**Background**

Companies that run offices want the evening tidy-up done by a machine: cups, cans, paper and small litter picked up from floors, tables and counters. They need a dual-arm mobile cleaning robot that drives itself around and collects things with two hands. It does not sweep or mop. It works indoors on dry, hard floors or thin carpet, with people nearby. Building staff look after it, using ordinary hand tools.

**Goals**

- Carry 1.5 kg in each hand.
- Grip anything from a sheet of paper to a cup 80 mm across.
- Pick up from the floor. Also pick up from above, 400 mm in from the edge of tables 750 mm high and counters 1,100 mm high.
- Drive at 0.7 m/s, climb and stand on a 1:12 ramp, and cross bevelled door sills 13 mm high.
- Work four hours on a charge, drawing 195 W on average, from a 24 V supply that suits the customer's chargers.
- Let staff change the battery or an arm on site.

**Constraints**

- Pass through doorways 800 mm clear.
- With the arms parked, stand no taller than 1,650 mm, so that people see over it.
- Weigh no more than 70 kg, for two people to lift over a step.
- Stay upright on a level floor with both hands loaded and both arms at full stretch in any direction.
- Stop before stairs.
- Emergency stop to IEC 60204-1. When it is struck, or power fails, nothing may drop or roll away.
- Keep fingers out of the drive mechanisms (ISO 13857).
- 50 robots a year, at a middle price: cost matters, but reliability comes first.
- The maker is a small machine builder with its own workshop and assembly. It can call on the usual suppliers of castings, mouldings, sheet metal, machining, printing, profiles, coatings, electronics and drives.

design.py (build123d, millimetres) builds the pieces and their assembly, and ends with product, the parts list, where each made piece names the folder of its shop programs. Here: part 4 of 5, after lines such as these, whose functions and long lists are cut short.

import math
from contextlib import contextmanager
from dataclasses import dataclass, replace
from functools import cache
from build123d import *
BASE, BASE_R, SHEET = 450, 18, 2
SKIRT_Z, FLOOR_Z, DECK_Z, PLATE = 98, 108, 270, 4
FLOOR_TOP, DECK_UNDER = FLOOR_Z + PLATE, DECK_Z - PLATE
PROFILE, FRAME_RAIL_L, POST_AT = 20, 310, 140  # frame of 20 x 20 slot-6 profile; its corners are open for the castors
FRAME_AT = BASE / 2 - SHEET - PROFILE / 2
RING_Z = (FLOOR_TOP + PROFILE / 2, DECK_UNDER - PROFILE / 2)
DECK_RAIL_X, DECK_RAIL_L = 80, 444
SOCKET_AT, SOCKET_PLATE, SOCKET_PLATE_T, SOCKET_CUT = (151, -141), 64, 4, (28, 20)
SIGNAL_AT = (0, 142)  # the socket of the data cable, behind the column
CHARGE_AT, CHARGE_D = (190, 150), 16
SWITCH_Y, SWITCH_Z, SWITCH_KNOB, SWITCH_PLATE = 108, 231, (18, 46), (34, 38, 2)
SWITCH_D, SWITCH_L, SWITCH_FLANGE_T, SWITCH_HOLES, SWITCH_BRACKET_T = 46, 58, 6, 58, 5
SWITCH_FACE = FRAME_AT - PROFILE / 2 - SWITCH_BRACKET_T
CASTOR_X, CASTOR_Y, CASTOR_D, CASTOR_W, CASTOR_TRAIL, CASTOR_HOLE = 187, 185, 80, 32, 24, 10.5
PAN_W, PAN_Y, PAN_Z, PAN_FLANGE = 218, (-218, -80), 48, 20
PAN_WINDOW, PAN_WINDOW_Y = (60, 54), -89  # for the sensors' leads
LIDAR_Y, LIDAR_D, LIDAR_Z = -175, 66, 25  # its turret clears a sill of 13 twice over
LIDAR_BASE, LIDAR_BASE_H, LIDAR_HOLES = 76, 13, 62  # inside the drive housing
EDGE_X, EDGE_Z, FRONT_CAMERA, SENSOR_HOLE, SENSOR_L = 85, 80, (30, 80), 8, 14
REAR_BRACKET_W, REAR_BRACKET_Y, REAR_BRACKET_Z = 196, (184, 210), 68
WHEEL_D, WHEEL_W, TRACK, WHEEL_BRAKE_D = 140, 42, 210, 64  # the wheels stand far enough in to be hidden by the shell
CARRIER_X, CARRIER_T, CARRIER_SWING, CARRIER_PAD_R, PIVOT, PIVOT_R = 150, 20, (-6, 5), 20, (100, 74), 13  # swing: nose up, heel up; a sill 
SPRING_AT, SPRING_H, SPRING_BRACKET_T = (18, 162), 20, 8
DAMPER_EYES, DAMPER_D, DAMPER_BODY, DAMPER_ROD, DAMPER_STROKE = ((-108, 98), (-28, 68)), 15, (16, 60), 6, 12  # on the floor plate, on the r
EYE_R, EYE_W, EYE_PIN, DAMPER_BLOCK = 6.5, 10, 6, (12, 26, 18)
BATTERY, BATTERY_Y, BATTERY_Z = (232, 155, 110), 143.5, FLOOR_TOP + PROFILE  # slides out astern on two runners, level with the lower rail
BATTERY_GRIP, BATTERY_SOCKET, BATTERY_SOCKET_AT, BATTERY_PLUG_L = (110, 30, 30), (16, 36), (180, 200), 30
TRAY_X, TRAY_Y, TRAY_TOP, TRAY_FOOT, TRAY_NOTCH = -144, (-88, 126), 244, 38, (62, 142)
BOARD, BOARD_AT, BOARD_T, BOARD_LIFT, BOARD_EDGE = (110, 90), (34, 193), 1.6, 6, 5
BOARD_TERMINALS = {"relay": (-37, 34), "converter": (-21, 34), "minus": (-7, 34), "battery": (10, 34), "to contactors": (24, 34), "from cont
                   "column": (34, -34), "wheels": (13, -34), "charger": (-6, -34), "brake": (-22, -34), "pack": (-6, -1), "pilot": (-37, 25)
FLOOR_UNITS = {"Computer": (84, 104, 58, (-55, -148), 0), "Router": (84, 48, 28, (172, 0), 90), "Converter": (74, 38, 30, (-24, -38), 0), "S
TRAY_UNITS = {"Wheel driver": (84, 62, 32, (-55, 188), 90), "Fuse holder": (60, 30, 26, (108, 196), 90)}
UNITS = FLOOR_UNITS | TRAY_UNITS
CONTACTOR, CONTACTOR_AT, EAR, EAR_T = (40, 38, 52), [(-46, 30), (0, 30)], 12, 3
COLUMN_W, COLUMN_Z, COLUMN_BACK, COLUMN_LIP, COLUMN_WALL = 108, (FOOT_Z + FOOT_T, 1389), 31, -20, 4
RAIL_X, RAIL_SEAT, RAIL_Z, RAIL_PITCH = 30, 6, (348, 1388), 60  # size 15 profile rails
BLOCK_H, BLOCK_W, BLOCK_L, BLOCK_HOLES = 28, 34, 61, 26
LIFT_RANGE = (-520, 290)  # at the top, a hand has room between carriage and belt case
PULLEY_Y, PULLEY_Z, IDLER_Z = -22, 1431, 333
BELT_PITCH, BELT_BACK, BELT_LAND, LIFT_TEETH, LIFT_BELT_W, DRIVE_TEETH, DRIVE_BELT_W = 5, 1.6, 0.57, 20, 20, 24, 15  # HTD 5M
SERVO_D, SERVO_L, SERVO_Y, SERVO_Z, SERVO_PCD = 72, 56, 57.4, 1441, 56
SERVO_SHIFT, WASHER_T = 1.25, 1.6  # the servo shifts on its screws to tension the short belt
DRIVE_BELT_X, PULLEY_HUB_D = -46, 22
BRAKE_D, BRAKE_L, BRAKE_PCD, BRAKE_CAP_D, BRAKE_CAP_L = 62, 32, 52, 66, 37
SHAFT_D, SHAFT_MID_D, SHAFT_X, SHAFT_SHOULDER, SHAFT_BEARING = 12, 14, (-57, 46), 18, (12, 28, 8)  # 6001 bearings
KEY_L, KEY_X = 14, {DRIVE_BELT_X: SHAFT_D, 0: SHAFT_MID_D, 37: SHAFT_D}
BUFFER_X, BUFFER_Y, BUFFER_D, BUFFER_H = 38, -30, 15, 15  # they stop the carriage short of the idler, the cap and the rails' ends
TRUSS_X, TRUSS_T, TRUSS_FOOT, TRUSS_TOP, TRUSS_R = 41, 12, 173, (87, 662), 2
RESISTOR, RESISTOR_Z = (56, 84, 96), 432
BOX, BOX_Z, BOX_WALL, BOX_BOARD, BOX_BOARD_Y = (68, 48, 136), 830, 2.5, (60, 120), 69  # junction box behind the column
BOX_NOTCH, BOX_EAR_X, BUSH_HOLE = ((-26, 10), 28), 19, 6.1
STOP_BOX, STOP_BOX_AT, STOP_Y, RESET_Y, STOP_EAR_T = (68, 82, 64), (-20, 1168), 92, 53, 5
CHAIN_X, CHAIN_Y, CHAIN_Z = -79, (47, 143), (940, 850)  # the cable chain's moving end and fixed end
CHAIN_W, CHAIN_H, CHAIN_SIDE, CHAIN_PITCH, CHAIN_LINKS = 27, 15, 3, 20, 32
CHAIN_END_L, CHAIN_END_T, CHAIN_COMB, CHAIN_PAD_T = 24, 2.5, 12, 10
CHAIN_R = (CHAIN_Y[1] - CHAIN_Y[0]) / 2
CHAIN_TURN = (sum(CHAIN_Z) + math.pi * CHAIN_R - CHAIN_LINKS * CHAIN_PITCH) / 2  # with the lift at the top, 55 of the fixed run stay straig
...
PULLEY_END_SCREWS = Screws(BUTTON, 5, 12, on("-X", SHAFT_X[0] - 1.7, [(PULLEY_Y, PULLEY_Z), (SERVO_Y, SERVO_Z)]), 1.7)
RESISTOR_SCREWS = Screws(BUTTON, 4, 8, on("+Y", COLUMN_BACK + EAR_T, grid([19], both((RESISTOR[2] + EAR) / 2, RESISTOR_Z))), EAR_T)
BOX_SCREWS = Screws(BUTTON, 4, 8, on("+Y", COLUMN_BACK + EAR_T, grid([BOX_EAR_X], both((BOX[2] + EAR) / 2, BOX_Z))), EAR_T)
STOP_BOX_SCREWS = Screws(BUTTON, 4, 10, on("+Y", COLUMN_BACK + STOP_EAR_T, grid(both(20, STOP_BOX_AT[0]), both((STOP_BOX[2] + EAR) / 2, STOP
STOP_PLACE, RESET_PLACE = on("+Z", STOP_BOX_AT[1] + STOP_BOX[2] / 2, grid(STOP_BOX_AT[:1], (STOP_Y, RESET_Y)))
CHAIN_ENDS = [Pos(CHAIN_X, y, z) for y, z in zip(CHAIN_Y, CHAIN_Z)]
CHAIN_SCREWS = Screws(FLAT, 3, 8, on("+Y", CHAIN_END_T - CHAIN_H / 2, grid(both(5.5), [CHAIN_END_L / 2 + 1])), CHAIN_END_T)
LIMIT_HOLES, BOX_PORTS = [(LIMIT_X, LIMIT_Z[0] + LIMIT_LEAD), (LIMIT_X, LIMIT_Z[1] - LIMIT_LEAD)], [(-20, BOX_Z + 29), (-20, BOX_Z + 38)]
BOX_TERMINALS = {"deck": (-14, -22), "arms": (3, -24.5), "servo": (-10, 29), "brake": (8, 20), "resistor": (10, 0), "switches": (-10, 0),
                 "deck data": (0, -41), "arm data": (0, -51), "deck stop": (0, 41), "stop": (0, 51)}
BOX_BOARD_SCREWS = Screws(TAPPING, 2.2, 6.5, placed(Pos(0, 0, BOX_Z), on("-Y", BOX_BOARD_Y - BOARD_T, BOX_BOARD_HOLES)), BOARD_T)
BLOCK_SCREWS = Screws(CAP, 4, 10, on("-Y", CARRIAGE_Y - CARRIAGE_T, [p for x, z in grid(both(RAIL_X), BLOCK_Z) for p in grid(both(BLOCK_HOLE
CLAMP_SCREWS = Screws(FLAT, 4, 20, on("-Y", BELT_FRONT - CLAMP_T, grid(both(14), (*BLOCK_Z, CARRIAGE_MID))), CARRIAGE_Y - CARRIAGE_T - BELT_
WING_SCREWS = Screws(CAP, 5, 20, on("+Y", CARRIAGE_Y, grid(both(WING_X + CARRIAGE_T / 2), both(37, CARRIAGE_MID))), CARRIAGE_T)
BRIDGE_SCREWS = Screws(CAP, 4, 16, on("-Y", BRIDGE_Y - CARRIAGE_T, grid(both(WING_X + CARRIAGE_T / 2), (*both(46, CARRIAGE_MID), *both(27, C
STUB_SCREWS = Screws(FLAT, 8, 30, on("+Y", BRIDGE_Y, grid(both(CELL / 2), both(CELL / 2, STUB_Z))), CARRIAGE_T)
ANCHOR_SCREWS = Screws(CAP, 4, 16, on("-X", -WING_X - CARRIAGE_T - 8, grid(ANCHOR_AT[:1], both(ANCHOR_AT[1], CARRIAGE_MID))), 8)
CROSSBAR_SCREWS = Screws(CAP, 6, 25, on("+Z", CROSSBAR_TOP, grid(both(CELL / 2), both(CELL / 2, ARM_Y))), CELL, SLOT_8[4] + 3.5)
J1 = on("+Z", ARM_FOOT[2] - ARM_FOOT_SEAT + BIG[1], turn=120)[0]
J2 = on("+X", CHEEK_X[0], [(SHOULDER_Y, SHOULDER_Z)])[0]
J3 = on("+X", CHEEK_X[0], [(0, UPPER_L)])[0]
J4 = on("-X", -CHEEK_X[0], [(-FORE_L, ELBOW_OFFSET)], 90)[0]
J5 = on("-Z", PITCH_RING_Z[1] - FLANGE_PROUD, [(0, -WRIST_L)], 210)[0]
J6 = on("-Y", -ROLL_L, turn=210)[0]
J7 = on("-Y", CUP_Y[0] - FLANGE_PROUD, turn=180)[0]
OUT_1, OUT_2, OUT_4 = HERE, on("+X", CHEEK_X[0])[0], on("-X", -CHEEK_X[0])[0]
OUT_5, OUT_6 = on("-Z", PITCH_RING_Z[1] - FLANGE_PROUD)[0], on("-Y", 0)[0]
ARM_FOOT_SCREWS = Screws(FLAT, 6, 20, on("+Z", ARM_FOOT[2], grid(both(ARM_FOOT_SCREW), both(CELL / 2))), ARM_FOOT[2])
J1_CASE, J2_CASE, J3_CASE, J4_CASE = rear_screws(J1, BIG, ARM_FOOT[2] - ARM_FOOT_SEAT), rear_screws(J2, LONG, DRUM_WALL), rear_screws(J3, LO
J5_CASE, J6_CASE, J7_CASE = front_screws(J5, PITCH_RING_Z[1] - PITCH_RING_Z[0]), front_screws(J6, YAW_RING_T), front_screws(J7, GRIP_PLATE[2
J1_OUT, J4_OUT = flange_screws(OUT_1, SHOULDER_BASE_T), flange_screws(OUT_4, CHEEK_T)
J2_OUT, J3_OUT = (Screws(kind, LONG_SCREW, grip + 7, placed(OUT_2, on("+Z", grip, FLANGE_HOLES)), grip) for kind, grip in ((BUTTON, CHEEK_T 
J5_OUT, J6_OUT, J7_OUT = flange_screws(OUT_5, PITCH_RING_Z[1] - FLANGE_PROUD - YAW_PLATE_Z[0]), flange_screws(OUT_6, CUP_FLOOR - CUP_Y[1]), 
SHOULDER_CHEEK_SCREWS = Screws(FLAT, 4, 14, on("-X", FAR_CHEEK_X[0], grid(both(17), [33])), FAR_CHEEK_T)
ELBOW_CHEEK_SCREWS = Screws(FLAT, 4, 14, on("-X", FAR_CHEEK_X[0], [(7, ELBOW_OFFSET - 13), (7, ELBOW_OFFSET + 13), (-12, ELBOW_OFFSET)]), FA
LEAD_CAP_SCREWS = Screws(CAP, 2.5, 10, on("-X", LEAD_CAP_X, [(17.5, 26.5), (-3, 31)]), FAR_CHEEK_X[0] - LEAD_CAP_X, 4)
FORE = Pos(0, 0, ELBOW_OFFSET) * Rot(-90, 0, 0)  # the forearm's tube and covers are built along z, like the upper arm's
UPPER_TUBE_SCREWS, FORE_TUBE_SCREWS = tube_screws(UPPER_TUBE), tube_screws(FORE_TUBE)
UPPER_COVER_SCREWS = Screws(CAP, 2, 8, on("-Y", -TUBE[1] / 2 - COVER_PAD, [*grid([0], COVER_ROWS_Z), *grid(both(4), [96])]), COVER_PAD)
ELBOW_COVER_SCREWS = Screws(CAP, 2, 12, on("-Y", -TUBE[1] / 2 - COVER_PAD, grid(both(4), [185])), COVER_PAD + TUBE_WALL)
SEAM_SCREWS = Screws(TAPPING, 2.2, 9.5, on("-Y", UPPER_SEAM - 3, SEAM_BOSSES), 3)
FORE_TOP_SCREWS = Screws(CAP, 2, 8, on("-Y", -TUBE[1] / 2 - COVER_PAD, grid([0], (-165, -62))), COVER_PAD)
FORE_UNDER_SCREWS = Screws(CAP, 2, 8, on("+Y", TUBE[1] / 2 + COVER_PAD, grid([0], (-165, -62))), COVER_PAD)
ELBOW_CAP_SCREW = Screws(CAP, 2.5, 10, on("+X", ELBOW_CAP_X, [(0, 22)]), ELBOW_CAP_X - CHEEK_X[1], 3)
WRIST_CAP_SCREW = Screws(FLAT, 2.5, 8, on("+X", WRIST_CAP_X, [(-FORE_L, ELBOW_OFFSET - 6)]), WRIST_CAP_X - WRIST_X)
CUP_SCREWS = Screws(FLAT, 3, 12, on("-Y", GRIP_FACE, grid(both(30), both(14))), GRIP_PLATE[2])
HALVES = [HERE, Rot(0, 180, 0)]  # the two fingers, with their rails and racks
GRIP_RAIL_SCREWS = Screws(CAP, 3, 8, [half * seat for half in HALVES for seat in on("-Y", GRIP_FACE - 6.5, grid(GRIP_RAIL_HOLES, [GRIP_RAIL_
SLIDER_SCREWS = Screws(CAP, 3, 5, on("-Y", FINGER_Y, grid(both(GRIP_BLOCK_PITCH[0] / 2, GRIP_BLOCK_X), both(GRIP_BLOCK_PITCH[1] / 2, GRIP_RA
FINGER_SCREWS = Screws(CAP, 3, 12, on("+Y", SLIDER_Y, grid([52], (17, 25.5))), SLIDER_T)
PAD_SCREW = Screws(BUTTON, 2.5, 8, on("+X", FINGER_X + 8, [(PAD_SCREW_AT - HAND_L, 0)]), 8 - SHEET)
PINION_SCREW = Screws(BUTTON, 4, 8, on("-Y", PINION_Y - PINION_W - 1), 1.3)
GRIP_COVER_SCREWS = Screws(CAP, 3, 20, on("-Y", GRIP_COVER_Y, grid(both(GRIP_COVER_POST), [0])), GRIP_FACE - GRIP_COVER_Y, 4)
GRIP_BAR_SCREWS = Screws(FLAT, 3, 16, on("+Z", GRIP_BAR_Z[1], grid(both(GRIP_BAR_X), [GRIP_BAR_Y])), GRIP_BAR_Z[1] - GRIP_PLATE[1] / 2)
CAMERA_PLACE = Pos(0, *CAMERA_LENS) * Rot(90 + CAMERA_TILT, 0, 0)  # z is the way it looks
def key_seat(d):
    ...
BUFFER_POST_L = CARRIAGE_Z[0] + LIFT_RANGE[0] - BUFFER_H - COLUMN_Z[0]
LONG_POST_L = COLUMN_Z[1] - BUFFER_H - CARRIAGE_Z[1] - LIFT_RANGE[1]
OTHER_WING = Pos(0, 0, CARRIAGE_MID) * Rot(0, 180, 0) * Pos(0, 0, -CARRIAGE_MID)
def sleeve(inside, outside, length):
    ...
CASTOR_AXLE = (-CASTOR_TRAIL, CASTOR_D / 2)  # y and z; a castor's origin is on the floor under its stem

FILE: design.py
def make_board_spacer():
    return sleeve(3.2, 6, BOARD_LIFT)


def make_shaft_spacer():
    return sleeve(SHAFT_MID_D + 0.1, 17, 2.1)

def make_pulley_washer():
    return sleeve(5.3, 15, 1.5)


def make_servo_washer():
    return sleeve(4.3, 12, WASHER_T)


def make_pinion_washer():
    return sleeve(4.3, 12, 1)


def make_cable_bush():
    """Its flange lies on z = 0."""
    with BuildPart() as bush:
        r = BUSH_HOLE / 2 + 0.05
        turned([(2, 0.8), (4, 0.8), (4, 0), (r, 0), (r, -6), (2, -6)])
    return bush.part


def make_box_grommet():
    """Slides into the notch of a box, where the column shuts it in."""
    (left, right), deep = BOX_NOTCH
    with BuildPart() as grommet:
        block((left, right), (0, deep), (-BOX_WALL, 0))
        for flange in ((0, 1), (-BOX_WALL - 1, -BOX_WALL)):
            block((left - 1, right + 1), (0, deep + 1), flange)
        with BuildSketch():
            with Locations(((left + right) / 2, deep / 2)):
                RectangleRounded(right - left - 4, deep - 4, 3)
        extrude(amount=5, both=True, mode=CUT)
    return grommet.part


def heat_set_insert():
    with BuildPart() as insert:
        turned([(1.5, 0), (INSERT[0] / 2, 0), (INSERT[0] / 2, -INSERT[1]), (1.5, -INSERT[1])])
    return insert.part


def make_finger_insert():
    return heat_set_insert()


def make_chain_insert():
    return heat_set_insert()


# ---------------------------------------------------------------- order of assembly
PLACES, BODIES, SCREWS, JOINS, JOINTS, STOPS, COUPLES, DRIVES, TOOLS, WHEELS, LOOPS, BENDS = {}, {"frame": []}, {}, [], [], [], [], [], [], [], [], []
STEPS = [[]]  # the main order, and above it the groups that are being built aside


def way_of(frame, way):
    return tuple(round(v, 6) for v in (frame * Pos(WAYS.get(way, way))).position - frame.position)


def copy(piece, body, place):
    PLACES.setdefault(piece, []).append(place)
    BODIES.setdefault(body, []).append(name := f"{piece}-{len(PLACES[piece])}")
    return name


def step(names, way, travel, frame=HERE, **more):
    STEPS[-1].append({"put": names, "from": way_of(frame, way), "travel": travel, **more})
    return names


def put(piece, body, way, travel, frame=HERE, places=(HERE,)):
    """Fits copies of a piece, which come from that way of the frame."""
    return step([copy(piece, body, frame * place) for place in places], way, travel, frame)


def screw_in(screws, body, frame=HERE, **more):
    SCREWS[screws.name] = screws
    sides = {}
    for seat in placed(frame, screws.seats):
        sides.setdefault(way_of(seat, "+Z"), []).append(copy(screws.name, body, seat * Pos(0, 0, -screws.sunk)))
    return [name for way, names in sides.items() for name in step(names, way, screws.length + screws.sunk + 3, **more)]


def screw_rail(screws, body, frame, covered, pushed, first=None):
    """The screws under a rail's blocks go in with the blocks pushed along."""
    screw_in(replace(screws, seats=[seat for seat in screws.seats if not covered(seat.position)]), body, frame, **({"aside": first} if first else {}))
    screw_in(replace(screws, seats=[seat for seat in screws.seats if covered(seat.position)]), body, frame, aside=pushed)


def slide_nuts(piece, slot, screws, body, travel, frame=HERE, turn=0, outward=True):
    """Slot nuts go into their grooves from the end, one by one, the innermost first."""
    places = [frame * mouth * Pos(0, 0, -slot[1]) * Rot(0, 0, turn) for mouth in screws.mouths]
    along = lambda place: place.position.dot(Vector(way_of(place, "+X")))
    for place in sorted(places, key=lambda p: abs(along(p)) if outward else -along(p)):
        put(piece, body, "+X" if outward and along(place) > 0 else "-X", travel, place)


@contextmanager
def aside(name, way, travel, frame=HERE):
    STEPS.append([])
    yield
    steps = STEPS.pop()
    STEPS[-1].append({"group": name, "steps": steps})
    step(["@" + name], way, travel, frame)


def joint(name, parent, place, limits=None, kind="hinge", way="+Z", **more):
    JOINTS.append({"name": name, "type": kind, "on": parent, "moves": name, "at": tuple(place.position), "axis": way_of(place, way), **({"range": limits} if limits else {}), **more})


def join(firsts, seconds, how):
    JOINS.extend([a, b, how] for a, b in zip(firsts, seconds * len(firsts) if len(seconds) == 1 else seconds))


def fit_axle(place):
    """An axle in its fork, with a washer and a screw at each end."""
    put("Idler axle", "frame", "+Z", 50, place)
    for screws in AXLE_SCREWS:
        put("Pulley washer", "frame", "+Z", 10, place * screws.mouths[0])
        screw_in(screws, "frame", place)


def fit_damper(side, x, rocker):
    """It lies outside its rocker, on two shoulder screws."""
    body, rod, (high, low) = side + " damper", side + " damper rod", DAMPER_EYES
    way, face, block_place = ("+X", x + CARRIER_T / 2, DAMPER_BLOCK_PLACES[0]) if x > 0 else ("-X", x - CARRIER_T / 2, DAMPER_BLOCK_PLACES[1])
    place = Pos(face + math.copysign(EYE_W / 2, x), *high) * Rot(math.degrees(math.atan2(high[0] - low[0], low[1] - high[1])), 0, 0)
    put("Damper block", "frame", "-Z", 25, block_place)
    screw_in(DAMPER_BLOCK_SCREWS, "frame", block_place)
    step([copy("Damper body", body, place), copy("Damper rod", rod, place)], way, 25)
    for holder, seat in zip(("frame", rocker), on(way, face, DAMPER_EYES)):
        put("Shoulder screw", holder, "+Z", 25, seat)
    joint(body, "frame", place, way="+X")
    joint(rod, body, place * Pos(0, 0, DAMPER_BODY[1]), kind="slide")
    LOOPS.append({"between": [rod, rocker], "at": (place.position.X, *low), "axis": (1, 0, 0)})


def fit_running_gear():
    floor = put("Floor plate", "frame", "+Z", 10)
    put("Pivot beam", "frame", "+Z", 20)
    for side, x in (("left", CARRIER_X), ("right", -CARRIER_X)):
        frame, rocker, wheel = Pos(x), side + " suspension", side + " wheel"
        inward, pivot = frame * Rot(0, 0, 180 * (x > 0)), on("+X", x, [PIVOT])[0]
        turned_over = lambda under, top: HERE if x > 0 else Pos(0, 0, under + top) * Rot(0, 180, 0)
        with aside(side + " spring", "+Z", 40):
            put("Spring bracket", "frame", "+Z", 10, frame, [turned_over(BATTERY_Z, BATTERY_Z + SPRING_BRACKET_T)])
            spring = put("Rocker spring", "frame", "-Z", 12, frame, on("-Z", BATTERY_Z, [(math.copysign(SPRING_AT[0], x), SPRING_AT[1])]))
        with aside(side + " drive", "-Z", 60):
            carrier = put("Wheel carrier", rocker, "+Z", 10, frame)
            for way, face in (("+X", CARRIER_T / 2), ("-X", -CARRIER_T / 2)):
                join(put("Guide bush", rocker, way, 20, frame, on(way, face, [PIVOT])), carrier, "press")
            put("Pivot bracket", "frame", "+Z", 60, frame)
            fit_axle(pivot)
            motor = step([copy("Hub motor stator", rocker, inward), copy("Hub motor wheel", wheel, inward)], "+X", 20, inward)
            screw_in(HUB_SCREWS, rocker, inward)
            BENDS.append(spring + put("Castor arm", rocker, "+Z", 20, frame, [turned_over(FLOOR_Z, FLOOR_TOP)]))
            screw_in(CASTOR_ARM_SCREWS, rocker, frame)
        screw_in(BRACKET_SCREWS, "frame", frame)
        joint(rocker, "frame", Pos(pivot.position), CARRIER_SWING, way="+X")
        joint(wheel, rocker, Pos(x, *WHEEL_AXLE), way="+X")
        fit_damper(side, x, rocker)
        STOPS.extend({"joint": rocker, "at": at, "between": carrier + floor} for at in CARRIER_SWING)
        # The two brakes hold 114 N; a ramp of 1:12 pulls with 50.
        DRIVES.append({"joint": wheel, "by": motor, "rated": 5, "peak": 12, "speed": 655, "brake": True})
        WHEELS.append([wheel, motor[1]])
    for k, (x, y) in enumerate(grid(both(CASTOR_X), both(CASTOR_Y)), 1):
        place, swivel, wheel = Pos(x, y) * Rot(0, 0, 180 * (y < 0)), f"castor {k} swivel", f"castor {k} wheel"
        holder = "frame" if y < 0 else "left suspension" if x > 0 else "right suspension"
        parts = [("stem", holder), ("fork", swivel), ("pedal", swivel), ("hub", wheel), ("tyre", wheel)]
        names = step([copy("Castor " + part, body, place) for part, body in parts], "-Z", 40)
        put("Castor nut", holder, "+Z", 20, place, [Pos(0, 0, FLOOR_TOP)])
        joint(swivel, holder, place * Pos(0, 0, FLOOR_Z - 10))
        joint(wheel, swivel, Pos((place * Pos(0, *CASTOR_AXLE)).position), way="+X")
        WHEELS.append([wheel, names[-1]])


def fit_electrics():
    """All of it is wired on the open floor plate, before frame, shell and deck go on."""
    put("Battery runner", "frame", "+Z", 40, places=[HERE, OTHER_RUNNER])
    screw_in(RUNNER_SCREWS, "frame")
    put_units(FLOOR_UNITS)
    put("Contactor", "frame", "+Z", 150, places=CONTACTOR_PLACES)
    screw_in(FLOOR_UNIT_SCREWS, "frame")
    with aside("tray", "+Z", 150):
        put("Electronics tray", "frame", "+Z", 10)
        put_units(TRAY_UNITS)
        screw_in(TRAY_UNIT_SCREWS, "frame")
        put("Board spacer", "frame", "+Z", 70, BOARD_PLACE, on("+Z", -BOARD_LIFT, BOARD_HOLES))
        put("Power board", "frame", "+Z", 70, BOARD_PLACE)
        screw_in(BOARD_SCREWS, "frame")
    screw_in(TRAY_SCREWS, "frame")


def put_units(units):
    for name in units:
        put(name, "frame", "+Z", 150, UNIT_PLACES[name])


def put_button(piece, place):
    put(piece, "frame", "+Z", 40, place)
    STEPS[-1].append({"put": [copy("Panel nut", "frame", place * Pos(0, 0, -BOX_WALL - 4))], "path": [(0, 0, -32), (0, -STOP_BOX[1], 0)]})


def fit_main_switch():
    """It goes in from inside, before the deck and the battery."""
    put("Switch plate", "frame", "+X", 15)
    screw_in(SWITCH_PLATE_SCREW, "frame")
    STEPS[-1].append({"put": [copy("Nut M4", "frame", SWITCH_PLATE_SCREW.mouths[0] * Rot(180, 0, 0))], "path": [(-40, 0, 0), (0, 0, 70)]})
    put("Switch bracket", "frame", "-X", 20)
    screw_in(SWITCH_BRACKET_SCREWS, "frame")
    put("Main switch", "frame", "-X", BASE / 2 + SWITCH_KNOB[1] - SWITCH_FACE + 5)
    screw_in(SWITCH_SCREWS, "frame")


def fit_inserts(holder, end):
    join(put("Chain insert", "lift" if end is CHAIN_ENDS[0] else "frame", "+Y", 12, end, CHAIN_SCREWS.mouths), holder, "press")  # melted in by their knurl


def fit_cable_chain():
    """The leads lie in it already; it hangs in a loop between its two end brackets."""
    ends = list(zip(("Chain moving end", "Chain fixed end"), ("lift", "frame"), CHAIN_ENDS))
    step([copy(*end) for end in ends], "-X", 40)
    for _, body, place in ends:
        screw_in(CHAIN_SCREWS, body, place)


def fit_battery_and_panel():
    """They go in last, with the column standing, as they do after a repair."""
    battery = put("Battery", "frame", "+Y", 180)
    screw_in(BATTERY_SCREWS, "frame")
    join(put("Battery plug", "frame", "+Z", 30, BATTERY_PLUG_PLACE), battery, "press")  # held by its spring contacts
    put("Service panel", "frame", (-math.sqrt(0.5), math.sqrt(0.5), 0), 80)
    screw_in(PANEL_SCREWS, "frame")


def fit_frame_and_shell():
    rails, edge = lambda z: [side * Pos(0, -FRAME_AT, z) for side in SIDES], grid(both(EDGE_X), [EDGE_Z])
    put("Frame rail", "frame", "+Z", 160, places=rails(RING_Z[0]))
    put("Frame post", "frame", "+Z", 140, places=on("+Z", FLOOR_TOP + PROFILE, POSTS))
    screw_in(FLOOR_SCREWS, "frame")
    with aside("drive housing", "-Z", 70):
        pan = put("Drive housing", "frame", "+Z", 10)
        put("Lidar", "frame", "+Z", 90)
        screw_in(LIDAR_SCREWS, "frame")
        for piece, points in (("Edge sensor", edge), ("Front camera", [FRONT_CAMERA])):
            join(put(piece, "frame", "+Y", 20, places=on("+Y", PAN_Y[0] + SHEET, points)), pan, "snap")
    screw_in(PAN_SCREWS, "frame")
    with aside("rear sensors", "-Z", 50):
        bracket = put("Sensor bracket", "frame", "+Z", 10)
        join(put("Edge sensor", "frame", "-Y", 20, places=on("-Y", REAR_BRACKET_Y[1] - SHEET, edge)), bracket, "snap")
    screw_in(REAR_BRACKET_SCREWS, "frame")
    put("Frame rail", "frame", "+Z", 30, places=rails(RING_Z[1]))
    for piece, screws in (("Slot nut M4", SHELL_SCREWS), ("Slot nut M4", PANEL_SCREWS), ("Slot nut M4", SWITCH_BRACKET_SCREWS), ("Slot nut M5", DECK_RAIL_SCREWS)):
        slide_nuts(piece, SLOT_6, screws, "frame", 90)
    put("Shell", "frame", "+Z", 180)
    fit_main_switch()
    with aside("deck", "+Z", 50):
        deck = put("Deck", "frame", "+Z", 10)
        put("Charging socket", "frame", "+Z", 30, Pos(*CHARGE_AT, DECK_Z))
        put("Socket nut", "frame", "-Z", 30, Pos(*CHARGE_AT, DECK_UNDER - 4))
        plate = put("Socket plate", "frame", "+Z", 10)
        screw_in(SOCKET_SCREWS, "frame")
        sockets = put("Column socket", "frame", "+Z", 35, SOCKET_PLACE) + put("Signal socket", "frame", "+Z", 35, SIGNAL_PLACE)
    join(sockets, plate + deck, "snap")
    screw_in(DECK_SCREWS, "frame")
    put("Deck rail", "frame", "+Z", 20, places=[HERE, Pos(-2 * DECK_RAIL_X, 0)])
    slide_nuts("Slot nut M5", SLOT_6, FOOT_SCREWS, "frame", 250, turn=90)
    screw_in(DECK_RAIL_SCREWS, "frame")
    screw_in(SHELL_SCREWS, "frame")
    return sockets


def fit_head():
    shaft, servo, idler = (on("+X", 0, [centre], 90)[0] for centre in ((PULLEY_Y, PULLEY_Z), (SERVO_Y, SERVO_Z), (PULLEY_Y, IDLER_Z)))
    # A key is a tight push fit in its P9 keyway
    keys = lambda piece, d: put(piece, "lift shaft", "+X", 8, shaft, [Pos(key_seat(d), 0, x) for x, seat in KEY_X.items() if seat == d])
    head = put("Head block", "frame", "+Z", 10)
    put("Column cap", "frame", "-Z", 20)
    screw_in(HEAD_SCREWS, "frame")
    posts = grid(both(BUFFER_X), [BUFFER_Y])  # screwed on before the shaft bars the key's way
    put("Long buffer post", "frame", "-Z", 20, places=on("-Z", COLUMN_Z[1], posts))
    screw_in(LONG_POST_SCREWS, "frame")
    buffers = put("Buffer", "frame", "-Z", 15, places=on("-Z", COLUMN_Z[1] - LONG_POST_L, posts))
    top = put("Lift pulley", "lift shaft", "-Y", 70, places=[shaft])
    with aside("keyed shaft", "+X", 90):
        axle = put("Lift shaft", "lift shaft", "+X", 10, places=[shaft])
        join(keys("Wide key", SHAFT_MID_D), axle, "press")
    for way, x in (("+X", SHAFT_SHOULDER), ("-X", -SHAFT_SHOULDER - SHAFT_BEARING[2])):
        put("Shaft spacer", "lift shaft", way[0] + "Z", 45, shaft, [Pos(0, 0, math.copysign(SHAFT_SHOULDER - 1.1, x) - 1.05)])
        inner, outer = step([copy("Shaft bearing inner", "lift shaft", shaft * Pos(0, 0, x)), copy("Shaft bearing outer", "frame", shaft * Pos(0, 0, x))], way, 45)
        join([inner, outer], axle + head, "press")
    join(keys("Key", SHAFT_D), axle, "press")
    return shaft, servo, idler, top, buffers


def fit_column():
    column = put("Column", "frame", "+Z", 10)
    join(put("Cable bush", "frame", "+Y", 35, places=on("+Y", COLUMN_BACK, BOX_PORTS)), column, "press")
    put("Truss", "frame", "+Y", 20, places=[HERE, Pos(-2 * TRUSS_X, 0)])
    screw_in(TRUSS_BACK_SCREWS, "frame")
    put("Limit switch", "frame", "-Y", 40, places=[LIMIT_SCREWS.seats[0], LIMIT_SCREWS.seats[1] * Rot(0, 0, 180)])
    screw_in(LIMIT_SCREWS, "frame")
    blocks = []
    for x in both(RAIL_X):
        rail, *places = on("-Y", RAIL_SEAT, grid([x], (sum(RAIL_Z) / 2, *BLOCK_Z)), 90)
        blocks += step([copy("Lift rail", "frame", rail), *(copy("Lift block", "lift", place) for place in places)], "-Y", 40)[1:]
    screw_rail(RAIL_SCREWS, "frame", HERE, lambda p: abs(p.Z - CARRIAGE_MID) < BLOCK_L + 6, {name: (0, 0, 180) for name in blocks})
    put("Column foot", "frame", "-Z", 20)
    screw_in(COLUMN_FOOT_SCREWS, "frame")
    screw_in(TRUSS_FOOT_SCREWS, "frame")
    posts = grid(both(BUFFER_X), [BUFFER_Y])
    put("Buffer post", "frame", "-Y", 40, places=on("+Z", COLUMN_Z[0], posts))
    screw_in(POST_SCREWS, "frame")
    low = put("Buffer", "frame", "+Z", 15, places=on("+Z", COLUMN_Z[0] + BUFFER_POST_L, posts))
    with aside("head", "+Z", 30):
        shaft, servo, idler, top, high = fit_head()
    screw_in(COLUMN_CAP_SCREWS, "frame")
    with aside("idler", "-Y", 60):
        put("Idler fork", "frame", "+Z", 10)
        _, wheel = step([copy("Idler sleeve", "frame", idler), copy("Idler wheel", "idler", idler)], "+Z", 45)
        fit_axle(idler)
    screw_in(TENSION_SCREWS, "frame")
    plate = put("Carriage plate", "lift", "-Y", 30)
    screw_in(BLOCK_SCREWS, "lift")
    clamp = put("Belt block", "lift", "-Y", 30)
    STEPS[-1].append({"put": [band := copy("Lift belt", "frame", HERE)], "in_place": "threaded"})
    put("Belt clamp", "lift", "-Y", 30)
    screw_in(CLAMP_SCREWS, "lift")
    brake = step([copy("Brake body", "frame", HERE), copy("Brake disc", "lift shaft", shaft)], "+X", 40)
    screw_in(BRAKE_SCREWS, "frame")
    put("Brake cap", "frame", "+X", 45)
    screw_in(BRAKE_CAP_SCREW, "frame")
    put("Belt case", "frame", "-X", 50)
    screw_in(CASE_SCREWS, "frame")
    motor = step([copy("Lift servo case", "frame", HERE), copy("Lift servo shaft", "lift servo", servo)], "+X", 60)
    put("Servo washer", "frame", "-X", 45, places=placed(Pos(WASHER_T, 0, 0), SERVO_SCREWS.seats))
    screw_in(SERVO_SCREWS, "frame")
    pulleys = []
    for body, place, seat in zip(("lift shaft", "lift servo"), (shaft, servo), PULLEY_END_SCREWS.seats):
        pulleys += put("Drive pulley", body, "-X", 50, places=[place * Pos(0, 0, DRIVE_BELT_X)])
        put("Pulley washer", body, "-X", 20, places=[seat * Pos(0, 0, -1.5)])
        screw_in(replace(PULLEY_END_SCREWS, seats=[seat]), body)
    # The endless belt goes on slack, round both pulleys as they slide onto their keys
    STEPS[-1].append({"put": [short := copy("Drive belt", "frame", HERE)], "in_place": "threaded"})
    for piece, way, screws in (("Belt case lid", "-X", CASE_LID_SCREWS), ("Head lid", "-Y", HEAD_LID_SCREWS), ("Column cover", "-Y", COVER_SCREWS), ("Brake resistor", "+Y", RESISTOR_SCREWS)):
        put(piece, "frame", way, 40)
        screw_in(screws, "frame")
    with aside("junction box", "+Y", 30):
        fit_inserts(put("Junction box", "frame", "+Y", 10), CHAIN_ENDS[1])
        put("Column board", "frame", "-Y", 35, places=on("-Y", BOX_BOARD_Y, [(0, BOX_Z)]))
        screw_in(BOX_BOARD_SCREWS, "frame")
        put("Box grommet", "frame", "-Y", 35, places=[Pos(0, COLUMN_BACK, z) for z in (BOX_Z + BOX[2] / 2, BOX_Z - BOX[2] / 2 + BOX_WALL)])
    screw_in(BOX_SCREWS, "frame")
    with aside("stop box", "+Y", 30):
        put("Stop box", "frame", "+Y", 10)
        put_button("Stop button", STOP_PLACE)
        put_button("Reset button", RESET_PLACE)
        put("Box grommet", "frame", "-Y", 35, places=[Pos(STOP_BOX_AT[0], COLUMN_BACK, STOP_BOX_AT[1] - STOP_BOX[2] / 2 + BOX_WALL)])
    screw_in(STOP_BOX_SCREWS, "frame")
    joint("lift", "frame", Pos(RAIL_X, CARRIAGE_Y, CARRIAGE_MID), LIFT_RANGE, "slide")
    for name, place in (("lift shaft", shaft), ("lift servo", servo), ("idler", idler)):
        joint(name, "frame", place)
    STOPS.extend({"joint": "lift", "at": at, "between": plate + buffers[:1]} for at, buffers in zip(LIFT_RANGE, (low, high)))
    COUPLES.extend([{"follows": "lift shaft", "drive": "lift", "between": top + clamp, "belt": band, "ratio": -360 / (LIFT_TEETH * BELT_PITCH)},
                    {"follows": "idler", "drive": "lift shaft", "between": [wheel, *top], "belt": band},
                    {"follows": "lift servo", "drive": "lift shaft", "between": pulleys[::-1], "belt": short}])
    # Carriage, arms and payload weigh 165 N, which is 2.6 N m at the shaft. The servo gives 5 and 10 N m, less a tenth for the belts; the two brakes hold 9.2 N m.
    DRIVES.append({"joint": "lift", "by": motor, "rated": 280, "peak": 560, "speed": 200, "brake": True})


def fit_crossbar():
    """Bridge, stub, crossbar and arms come off as one by the bridge's ten screws; that frees the column's cover and the belt's clamp."""
    put("Carriage wing", "lift", "+X", 20)
    put("Carriage wing", "lift", "-X", 20, places=[OTHER_WING])
    screw_in(WING_SCREWS, "lift")
    with aside("chain anchor", "-X", 30):
        fit_inserts(put("Chain anchor", "lift", "-X", 10), CHAIN_ENDS[0])
    screw_in(ANCHOR_SCREWS, "lift")
    fit_cable_chain()
    with aside("stub", "-Y", 30):
        stub = put("Stub beam", "lift", "-Y", 10)
        put("Carriage bridge", "lift", "+Y", 20)
        screw_in(STUB_SCREWS, "lift")
    screw_in(BRIDGE_SCREWS, "lift")
    slide_nuts("Slot nut M6", SLOT_8, CROSSBAR_SCREWS, "lift", 70, turn=90, outward=False)
    bar = put("Crossbar", "lift", "+Z", 20)
    screw_in(CROSSBAR_SCREWS, "lift")
    join(put("Camera plug", "lift", "+Y", 20, places=[Pos(x, ARM_Y, CROSSBAR_TOP) for _, x, _ in ARMS]), bar, "snap")
    join(put("Stub cap", "lift", "-Y", 20, places=on("-Y", STUB_FRONT, [(0, STUB_Z)])), stub, "press")
    for _, x, _ in ARMS:
        slide_nuts("Slot nut M6", SLOT_8, ARM_FOOT_SCREWS, "lift", 180, Pos(x, ARM_Y, CROSSBAR_TOP))
    for way, x in (("+X", CROSSBAR_L / 2), ("-X", -CROSSBAR_L / 2)):
        join(put("Crossbar cap", "lift", way, 20, places=on(way, x, [(ARM_Y, CROSSBAR_TOP - CELL / 2)])), bar, "press")


def link_frames(x, angles):
    """Foot, shoulder, upper arm, forearm, wrist, yaw bracket and hand."""
    a1, a2, a3, a4, a5, a6 = angles
    frames = [Pos(x, ARM_Y, CROSSBAR_TOP)]
    for move in (Pos(J1.position) * Rot(0, 0, a1), Pos(0, SHOULDER_Y, SHOULDER_Z) * Rot(a2 - 90, 0, 0), Pos(0, 0, UPPER_L) * Rot(90 - a3, 0, 0),
                 Pos(0, -FORE_L, ELBOW_OFFSET) * Rot(a4, 0, 0), Pos(0, -WRIST_L, 0) * Rot(0, 0, a5), Pos(0, -ROLL_L, 0) * Rot(0, a6, 0)):
        frames.append(frames[-1] * move)
    return frames


def link_names(side):
    return ["lift", *(f"{side} {name}" for name in ("base turn", "shoulder", "elbow", "wrist pitch", "wrist yaw", "tool roll", "gripper"))]


def plug_place(k, turn=0):
    """The socket that actuator k + 1 is plugged by, with x out of it."""
    place, size = (J1, J2, J3, J4, J5, J6, J7)[k] * Rot(0, 0, turn), ACTUATORS[k][1]
    return place * (Pos(0, 0, -size[1]) * Rot(0, 90, 0) if size == LONG else Pos(size[0] / 2, 0, PLUG_FROM_BACK - size[1]))


def joint_axis(k):
    """The middle of the shoulder (1) or the elbow (2), in the link that holds its actuator."""
    return Pos(0, *tuple((J2, J3)[k - 1].position)[1:])

def fit_arm(side, x, angles):
    frames, links = link_frames(x, angles), link_names(side)
    foot, shoulder, upper, fore, wrist, yaw, hand = frames

    def actuator(k, place, flange, way, screws):
        """Actuator k + 1 comes from that way of its own place; its case belongs to link k."""
        kind, _, *rating = ACTUATORS[k]
        parts = step([copy(kind + " actuator case", links[k], frames[k] * place), copy(kind + " actuator output", links[k + 1], flange)], way, 60, frames[k] * place)
        screw_in(screws, links[k], frames[k])
        DRIVES.append({"joint": links[k + 1], "by": parts, **dict(zip(("rated", "peak", "speed"), rating)), "brake": True})
        cases.append(parts[:1])

    def plug_in(turn=0):
        k = len(cases) - 1
        join(put("Actuator plug", links[k], "+X", 16, frames[k] * plug_place(k, turn)), cases[k], "press")  # held by its spring contacts

    def far_side(k, drum, yoke, cheek, screws, pins):
        """The bearing is pressed on the drum's spigot by its inner ring; the cheek slides over it and onto its pins. Then come the plug and the spiral's cap."""
        link, frame = links[k + 1], frames[k + 1]
        place, cap = frame * on("-X", FAR_CHEEK_X[1])[0], frame * Rot(LOOP_TURNS[k - 1], 0, 0)
        join(step([copy("Joint bearing inner", links[k], place), copy("Joint bearing outer", link, place)], "+Z", 15, place)[:1], drum, "press")
        join(put("Cheek pin", link, "-X", 12, frame, on("-X", FAR_CHEEK_X[1] + CHEEK_PIN[1] / 2, pins)), yoke, "press")
        put(cheek, link, "-X", 20, frame)
        screw_in(screws, link, frame)
        with aside(link + " plug", "-X", 25, frame):
            plug = put("Actuator plug", links[k], "+X", 10, frames[k] * plug_place(k))
            join(put("Lead hub", links[k], "-X", 10, frames[k] * joint_axis(k)), plug, "glue")
        join(plug, cases[k], "press")  # held by its spring contacts
        put("Lead cap", link, "-X", 20, cap)
        screw_in(LEAD_CAP_SCREWS, link, cap)

    cases = []
    put("Arm foot", "lift", "+Z", 10, foot)
    actuator(0, J1, shoulder * OUT_1, "+Z", J1_CASE)
    plug_in()
    plug_in(FEED_TURN)
    drum = put("Shoulder drum", links[1], "+Z", 20, shoulder)
    screw_in(J1_OUT, links[1], shoulder)
    actuator(1, J2, upper * OUT_2, "+Z", J2_CASE)
    yoke = put("Shoulder yoke", links[2], "+X", 70, upper)
    screw_in(J2_OUT, links[2], upper)
    far_side(1, drum, yoke, "Shoulder cheek", SHOULDER_CHEEK_SCREWS, SHOULDER_PINS)
    tube = put("Upper arm tube", links[2], "+Z", 40, upper)
    drum = put("Elbow drum", links[2], "+Z", 40, upper)
    join(yoke + drum, tube, "glue")
    screw_in(UPPER_TUBE_SCREWS, links[2], upper)
    actuator(2, J3, fore * OUT_2, "+Z", J3_CASE)
    put("Upper arm front cover", links[2], "-Y", 30, upper)
    screw_in(UPPER_COVER_SCREWS, links[2], upper)
    screw_in(ELBOW_COVER_SCREWS, links[2], upper)
    put("Upper arm rear cover", links[2], "+Y", 50, upper)
    screw_in(SEAM_SCREWS, links[2], upper)
    with aside(side + " forearm", "+X", 70, fore):
        yoke = put("Elbow yoke", links[3], "+X", 10, fore)
        tube = put("Forearm tube", links[3], "-Z", 40, fore * FORE)
        join(yoke + put("Wrist drum", links[3], "-Y", 40, fore), tube, "glue")
        screw_in(FORE_TUBE_SCREWS, links[3], fore * FORE)
        actuator(3, J4, wrist * OUT_4, "+Z", J4_CASE)
        plug_in(FEED_TURN)  # from the side, past the tube's end
        STEPS[-1][-1] = {"put": STEPS[-1][-1]["put"], "path": [way_of(fore * plug_place(3, FEED_TURN), (PLUG_DEEP + 1, 0, 0)), way_of(fore, (30, 0, 0))]}
        for piece, way, screws in (("Forearm under cover", "+Y", FORE_UNDER_SCREWS), ("Forearm top cover", "-Y", FORE_TOP_SCREWS)):
            put(piece, links[3], way, 45, fore * FORE)
            screw_in(screws, links[3], fore * FORE)
    screw_in(J3_OUT, links[3], fore)
    far_side(2, drum, yoke, "Elbow cheek", ELBOW_CHEEK_SCREWS, ELBOW_PINS)
    put("Elbow cap", links[3], "+X", 20, fore)
    screw_in(ELBOW_CAP_SCREW, links[3], fore)
    put("Wrist cap", links[3], "+X", 15, fore)
    screw_in(WRIST_CAP_SCREW, links[3], fore)
    put("Pitch bracket", links[4], "-X", 70, wrist)
    screw_in(J4_OUT, links[4], wrist)
    actuator(4, J5, yaw * OUT_5, "-Z", J5_CASE)
    plug_in()
    put("Yaw bracket", links[5], "-Z", 20, yaw)
    screw_in(J5_OUT, links[5], yaw)
    actuator(5, J6, hand * OUT_6, "-Z", J6_CASE)
    STEPS[-1][-2] = {"put": STEPS[-1][-2]["put"], "path": [way_of(yaw, (0, 10, 0)), way_of(yaw, (0, 0, -70))]}
    plug_in()
    put("Gripper cup", links[6], "-Y", 20, hand)
    screw_in(J6_OUT, links[6], hand)
    with aside(side + " gripper drive", "-Y", 60, hand):
        plate = put("Gripper plate", links[6], "-Y", 10, hand)
        actuator(6, J7, hand * J7, "-Z", J7_CASE)
    screw_in(CUP_SCREWS, links[6], hand)
    plug_in()
    put("Pinion hub", links[7], "-Y", 20, hand)
    screw_in(J7_OUT, links[7], hand)
    pinion = put("Pinion", links[7], "-Y", 15, hand, on("-Y", PINION_Y))
    put("Pinion washer", links[7], "-Y", 10, hand, on("-Y", PINION_Y - PINION_W))
    screw_in(PINION_SCREW, links[7], hand)
    fingers, blocks, pads, closed = [f"{side} {name} finger" for name in ("first", "second")], [], [], Pos(-GRIP_CLOSED, 0, 0)
    for half, finger in zip(placed(hand, HALVES), fingers):
        rail, carriage = placed(half, on("-Y", GRIP_FACE, grid((GRIP_RAIL_X, GRIP_BLOCK_X - GRIP_CLOSED), [GRIP_RAIL_Z])))
        blocks.append(step([copy("Gripper rail", links[6], rail), copy("Gripper block", finger, carriage)], "-Y", 20, hand)[1])
    pushed = lambda by: {name: way_of(half, (by, 0, 0)) for name, half in zip(blocks, placed(hand, HALVES))}
    screw_rail(GRIP_RAIL_SCREWS, links[6], hand, lambda p: p.X * p.Z > 0, pushed(GRIP_CLOSED - GRIP_TRAVEL + 1), pushed(GRIP_CLOSED - 1))
    for half, finger, carriage in zip((hand * half * closed for half in HALVES), fingers, blocks):
        with aside(finger, "-Y", 20, half):
            claw = put("Finger", finger, "-Y", 10, half)
            join(put("Finger insert", finger, "+Y", 10, half, FINGER_SCREWS.mouths), claw, "press")  # melted in by their knurl
            backing = put("Pad plate", finger, "-X", 10, half, on("+X", FINGER_X, [(-HAND_L, 0)]))
            screw_in(PAD_SCREW, finger, half)
            pads += put("Finger pad", finger, "-X", 10, half, on("+X", GRIP_TRAVEL, [(-HAND_L, 0)]))
            join(pads[-1:], backing, "glue")
            rack = put("Finger rack", finger, "+Y", 20, half)
            screw_in(FINGER_SCREWS, finger, half)
        screw_in(SLIDER_SCREWS, finger, half)
        ends = (GRIP_CLOSED - GRIP_TRAVEL, GRIP_CLOSED)
        joint(finger, links[6], half * Pos(GRIP_BLOCK_X, SLIDER_Y, GRIP_RAIL_Z), ends, "slide", "+X")
        STOPS.append({"joint": finger, "at": ends[1], "between": [carriage, *plate]})
        COUPLES.append({"follows": finger, "drive": links[7], "ratio": -math.radians(PINION_R), "between": rack + pinion})
    STOPS.extend({"joint": finger, "at": ends[0], "between": pads[::way]} for finger, way in zip(fingers, (1, -1)))
    put("Gripper cover", links[6], "-Y", HAND_L + GRIP_FACE + 5, hand)
    screw_in(GRIP_COVER_SCREWS, links[6], hand)
    with aside(side + " camera", "+Z", 20, hand):
        bar = put("Camera bar", links[6], "+Z", 10, hand)
        join(put("Camera", links[6], "-Z", 2 * CAMERA_L, hand * CAMERA_PLACE), bar, "glue")
    screw_in(GRIP_BAR_SCREWS, links[6], hand)
    for k, way in enumerate(("+Z", "+X", "-X", "+X", "+Z", "+Y")):
        joint(links[k + 1], links[k], frames[k + 1], [end - angles[k] for end in JOINT_RANGES[k]], way=way)
    joint(links[7], links[6], hand * J7, [-math.degrees(end / PINION_R) for end in ends[::-1]])
    TOOLS.append({"on": plate[0], "at": tuple((hand * Pos(0, PAD[0] / 2 - HAND_L, 0)).position), "payload_kg": 1.5})


def fit_all():
    fit_running_gear()
    fit_electrics()
    sockets = fit_frame_and_shell()
    with aside("column", "+Z", 40):
        fit_column()
    screw_in(FOOT_SCREWS, "frame")
    join(put("Column plug", "frame", "+Z", 25, SOCKET_PLACE) + put("Signal plug", "frame", "+Z", 25, SIGNAL_PLACE), sockets, "press")  # held by their spring contacts
    fit_battery_and_panel()
    fit_crossbar()
    for side, x, angles in ARMS:
        with aside(side + " arm", "+Z", 30):
            fit_arm(side, x, angles)
        screw_in(ARM_FOOT_SCREWS, "lift", Pos(x, ARM_Y, CROSSBAR_TOP))


# ---------------------------------------------------------------- cables
# Supply: battery 24 V 35 Ah, by its keyed plug through the 60 A fuse and the main switch to the power board (10 mm2 silicone leads,
#   lugs on studs). There is no mains on board: the charger stays outside, and feeds the battery through the charging socket and a fuse of 10 A,
#   on the battery's side of the main switch. So it charges with the switch off, and off leaves all else dead. The charger's plug opens a contact
#   in the socket, which carries the safety relay's supply: while it is in, no drive has power and all brakes are shut.
# Drive rail, 24 V, 7 A as a rule and 50 A for a moment: power board, both contactors in series, back to the board, and from its fuses to
#   the wheel driver (15 A; a hybrid lead of phases, brake, Hall sensors and encoder to each hub motor), and to the column socket (30 A), deck cable
#   (2 x 4 mm2) and column board, which feeds the braking resistor and, each by its fuse, the two arms (15 A) and the lift servo (10 A).
#   The controller holds an arm to 14 A, and both arms and the lift together to 30 A.
# Each actuator holds its own driver, brake (1.5 W, from the drive rail) and two encoders; an arm's lead carries 24 V and its CAN bus from plug to plug, and unplugs at the arm's foot.
# Each hand's camera has a USB lead of its own (5 V, pair, ground) beside it, to the column board, with a plug behind the arm's foot.
# The data cable, from the signal socket to the column board, holds both USB leads, the three CAN pairs, the lift's brake wires and the stop circuit.
# Logic rail, 24 V, fuse 7.5 A, live while the main switch is on: converter (19 V 3.2 A computer, 12 V 0.5 A router; 5 V lidar, cameras and edge sensors
#   from the computer's USB ports) and safety relay.
# Stop, category 0 of IEC 60204-1: the button's two contacts go to the safety relay, which at once takes the power from both contactors' coils and from
#   the brake rail, and opens the wheel driver's stop input. All 17 drives lose their power and their brakes close by their springs: arms, hands and lift
#   stay where they are. The computer has no part in it and is only told.
#   The reset button has one contact, which goes to the relay alone. The relay closes when it is let go, if the stop is released and both contactors report open.
#   Only then do its contacts charge the drive rail, through a 10 ohm PTC and a diode; the power board pulls the contactors in 0.2 s later.
# Brake rail, 24 V, fuse 2 A: from the relay's contacts to the limit switches and, by the power board's transistor, which the lift servo works,
#   to the shaft's brake (0.4 A).
def lead(d, corners, finish="black rubber", start=()):
    """A cable along straight runs between corners (body, point), each rounded to a little over three diameters; a curved run may come first."""
    points = [Vector(point) for _, point in corners]
    ways = [(b - a).normalized() for a, b in zip(points, points[1:])]
    through = [[corners[0][0], points[0], ways[0]]]
    for (body, _), point, before, after in zip(corners[1:], points[1:], ways, ways[1:]):
        back = 3.3 * d * math.tan(math.radians(before.get_angle(after)) / 2)
        through += [[body, point - before * back, before], [body, point + after * back, after]]
    through.append([corners[-1][0], points[-1], ways[-1]])
    return {"d": d, "finish": finish, "through": [*start, *([body, tuple(at), tuple(way)] for body, at, way in through)]}


def at(body, frame, *points):
    return [(body, (frame * Pos(point)).position) for point in points]


def fixed(*points):
    return at("frame", HERE, *points)


def rising(point, z):
    return point, (*point[:2], z)


def hop(d, start, end, z, finish="black rubber", via=()):
    """From one terminal up to a height, across, and down to the other."""
    return lead(d, fixed(*rising(start, z), *((*p, z) for p in via), *rising(end, z)[::-1]), finish)


def base_wiring():
    unit = lambda name, along, out=0: tuple((UNIT_PLACES[name] * Pos(along, 0, UNITS[name][2] + out)).position)
    contactor = lambda k, along: tuple((CONTACTOR_PLACES[k] * Pos(along, 0, CONTACTOR[2])).position)
    board = lambda name, out=0: tuple((BOARD_PLACE * Pos(*BOARD_TERMINALS[name], BOARD_T + out)).position)
    pole = lambda side, out=BATTERY_PLUG_L: tuple((BATTERY_PLUG_PLACE * Pos(0, 9 * side, out)).position)
    red, low, high, lane = "red rubber", TRAY_TOP + 6, TRAY_TOP + 14, TRAY_X - 54  # two levels over the tray, and a lane in front of it
    stud = lambda name, z: rising(board(name, 9), z)[::-1]
    over = lambda name: (board(name), *rising(board(name, 20), high))
    driver = lambda along: (unit("Wheel driver", along, 22), unit("Wheel driver", along))
    computer = lambda k, z: rising(unit("Computer", 7 * k), z)[::-1]
    switch = lambda dz: [(SWITCH_FACE - SWITCH_L + 10, y, SWITCH_Z + dz) for y in (SWITCH_Y - SWITCH_D / 2, BATTERY_Y - BATTERY[1] / 2 - 8)]
    socket = lambda dy, z: [(CHARGE_AT[0], CHARGE_AT[1] + dy, level) for level in (DECK_Z - 24, z)]
    signal = lambda dx: [(SIGNAL_AT[0] + dx, SIGNAL_AT[1] - SOCKET_CUT[1] / 2 - out, low) for out in (20, 0)]
    relay = lambda along, z: rising(unit("Safety relay", along), z)
    cables = [lead(6, fixed(pole(1), pole(1, 77), unit("Fuse holder", 18, 23), unit("Fuse holder", 18)), red),
              lead(6, fixed(pole(-1), pole(-1, 56), (stud("minus", low)[0][0], 150, low), *stud("minus", low))),
              lead(6, fixed(unit("Fuse holder", -18), *rising(unit("Fuse holder", -18, 22), high), (-136, 100, high - 3), (-112, switch(8)[1][1], low), (-40, *switch(8)[1][1:]), *switch(8)[::-1]), red),
              lead(6, fixed(unit("Fuse holder", -18), unit("Fuse holder", -18, 30), board("pack", 42), board("pack", 9)), red),
              lead(6, fixed(*switch(-8), (-50, *switch(-8)[1][1:]), (-115, board("battery")[1], high), *stud("battery", high)), red),
              lead(6, fixed(*stud("to contactors", low)[::-1], *rising(contactor(1, -12), low)[::-1]), red), hop(6, contactor(1, 12), contactor(0, 12), 186, red),
              lead(6, fixed(*rising(contactor(0, -12), 215), (-110, board("from contactors")[1], low), *stud("from contactors", low)), red),
              lead(8, fixed(board("column"), board("column", 32), (board("column", 32)[0], -112, board("column")[2]), (board("column", 32)[0], SOCKET_AT[1] + 3, 216), (*SOCKET_AT, 216), (*SOCKET_AT, DECK_Z + SOCKET_PLATE_T - 26))),
              lead(6, fixed(board("wheels"), board("wheels", 46), *driver(18))),
              lead(4, fixed(*socket(0, 196), (CHARGE_AT[0], TRAY_Y[0] - 5, 196), (lane - 10, TRAY_Y[0] - 5, 196), board("charger", 56), board("charger"))),
              lead(3, fixed(*socket(4, 191), (CHARGE_AT[0], TRAY_Y[0] - 5, 191), (lane - 15, TRAY_Y[0] - 5, 191), board("pilot", 61), board("pilot"))),
              lead(4, fixed(*over("converter"), (-110, board("converter")[1], high), (-100, -38, 190), *rising(unit("Converter", 0), 190)[::-1])),
              lead(4, fixed(*over("relay"), (30, board("relay")[1], high), *relay(20, high - 20)[::-1])),
              lead(3, fixed(board("brake"), *rising(board("brake", 30), high - 28), (board("brake", 30)[0], 84, high - 1), (-40, 84, high - 1), *signal(1))),
              lead(4, fixed(*relay(30, low), *signal(8))), lead(6, fixed(*computer(5, 232)[::-1], (-6, -60, 232), (-6, 60, low), *signal(-6))),
              hop(2.5, unit("Safety relay", 8), contactor(1, 0), 198), hop(2.5, unit("Safety relay", -4), contactor(0, 0), 222),
              lead(3, fixed(*relay(-16, 226), (50, -102, 226), (lane, -102, 226), *driver(-36))), lead(3, fixed(*relay(-28, 206), *computer(4, 206))),
              lead(4, fixed(*rising(unit("Converter", -20), 186), *computer(3, 186))), hop(3, unit("Converter", 24), unit("Router", -30), 166, via=[(20, -80), (150, -80)]),
              lead(4, fixed(*computer(-4, 238)[::-1], *rising(unit("Router", -15), 238)[::-1]), "blue rubber"), lead(3, fixed(*computer(-5, 184)[::-1], (lane, -130, 184), *driver(4)))]
    for side, name, along in ((1, "left", -10), (-1, "right", -24)):
        x, y, z = side * (CARRIER_X - CARRIER_T / 2 - 7), -116 - 5 * side, driver(along)[0][2]
        cables.append(lead(6, at(name + " suspension", HERE, (x, 0, (WHEEL_D + WHEEL_BRAKE_D) / 2)) + fixed((x, 0, z), (x, y, z), (lane, y, z), *driver(along))))
    ahead, astern, front, rear = PAN_Y[0] + SHEET + SENSOR_L, REAR_BRACKET_Y[1] - SHEET - SENSOR_L, PAN_WINDOW_Y - 17, PAN_WINDOW_Y + 19
    from_front = lambda x, z, to: [(x, ahead, z), (x, ahead + 20, z), (to, front, z)]
    from_rear = lambda x, to: [(x, astern, EDGE_Z), (x, astern - 30, EDGE_Z), (to, 110, FLOOR_Z - 8), (to, rear, FLOOR_Z - 8)]
    lidar = [(0, y, PAN_Z + SHEET + LIDAR_BASE_H / 2) for y in (LIDAR_Y + LIDAR_BASE / 2, front)]
    for k, start in enumerate([from_rear(-EDGE_X, -16), from_rear(EDGE_X, 16), from_front(EDGE_X, EDGE_Z, 16), from_front(*FRONT_CAMERA, 8), lidar, from_front(-EDGE_X, EDGE_Z, -7)]):
        cables.append(lead(3, fixed(*start, (*start[-1][:2], 204 - 4 * k), *computer(k - 3, 204 - 4 * k))))
    return cables


def column_wiring():
    near, far, (bottom, top) = COLUMN_BACK + 9, COLUMN_BACK + 20, both(BOX[2] / 2, BOX_Z)
    terminal = lambda name, dx=0: (BOX_TERMINALS[name][0] + dx, BOX_BOARD_Y - BOARD_T - 12, BOX_Z + BOX_TERMINALS[name][1])
    leaving = lambda name, x, y, z: (terminal(name), (x, y, z + math.copysign(5, BOX_Z - z)))
    plug, button = DECK_Z + SOCKET_PLATE_T + 66, lambda y, down: (STOP_BOX_AT[0], y, STOP_PLACE.position.Z - down)
    comb, (moving, held) = CHAIN_END_L + CHAIN_COMB, CHAIN_Y
    chain = [["frame", (CHAIN_X, held, CHAIN_Z[1]), WAYS["-Z"]], ["frame", (CHAIN_X, held, CHAIN_TURN), WAYS["-Z"]], ["frame", (CHAIN_X, held - CHAIN_R, CHAIN_TURN - CHAIN_R), WAYS["-Y"]],
             ["lift", (CHAIN_X, moving, CHAIN_TURN), WAYS["+Z"]], ["lift", (CHAIN_X, moving, CHAIN_Z[0]), WAYS["+Z"]]]
    cables = [lead(9, fixed((*SOCKET_AT, plug), (*SOCKET_AT, plug + 42), (151, 60, 370), (142, 130, 357), (45, 196, 326), (-14, 180, 326), (-20, 130, 385), (-20, 128, 520), (-18, near + 3, 720), *leaving("deck", -18, near + 3, bottom)[::-1])),
              lead(10, fixed((*SIGNAL_AT, plug - SOCKET_PLATE_T), (*SIGNAL_AT, 400), (-7, 128, 520), (-7, near, 720), *leaving("deck data", -7, near, bottom)[::-1])),
              lead(5, fixed(*leaving("servo", -10, near, top), (-10, near, top + 60), (24, near, 1100), (24, near, 1300), (18, SERVO_Y, 1370), (18, SERVO_Y, SERVO_Z - SERVO_D / 2 - 3))),
              lead(3, fixed(*leaving("brake", 4, near, top), (4, near, top + 60), (35, near, 1100), (35, near, PULLEY_Z), (35, PULLEY_Y + BRAKE_D / 2, PULLEY_Z))),
              lead(5, fixed(terminal("stop", -10), (STOP_BOX_AT[0], RESET_Y, top - 5), button(RESET_Y, 30))), lead(4, fixed(button(RESET_Y + 9.5, 22), button(STOP_Y - 9.5, 22))),
              lead(4, fixed(*leaving("resistor", 4, near - 2, bottom), (4, near - 2, RESISTOR_Z + RESISTOR[2] / 2))),
              lead(10, fixed(*leaving("arms", 2, far, bottom), (2, far, bottom - 45), (-30, 130, bottom - 45), (-10, 184, CHAIN_Z[1] + comb + 38), (CHAIN_X, held, CHAIN_Z[1] + comb + 42), (CHAIN_X, held, CHAIN_Z[1]))),
              {"d": CHAIN_H, "finish": "black rubber", "through": chain}]
    for way, (lane, hole), (x, port) in zip((1, -1), LIMIT_HOLES, BOX_PORTS):
        inside = (lane, 19, hole), (lane, 15.5, port - 100 * way), (x, 15.5, port - 70 * way), (x, 18, port)
        cables.append(lead(2, fixed((lane, RAIL_SEAT + 6, hole), *inside, (x, near + 3, port), terminal("switches", -2 * way))))
    return cables
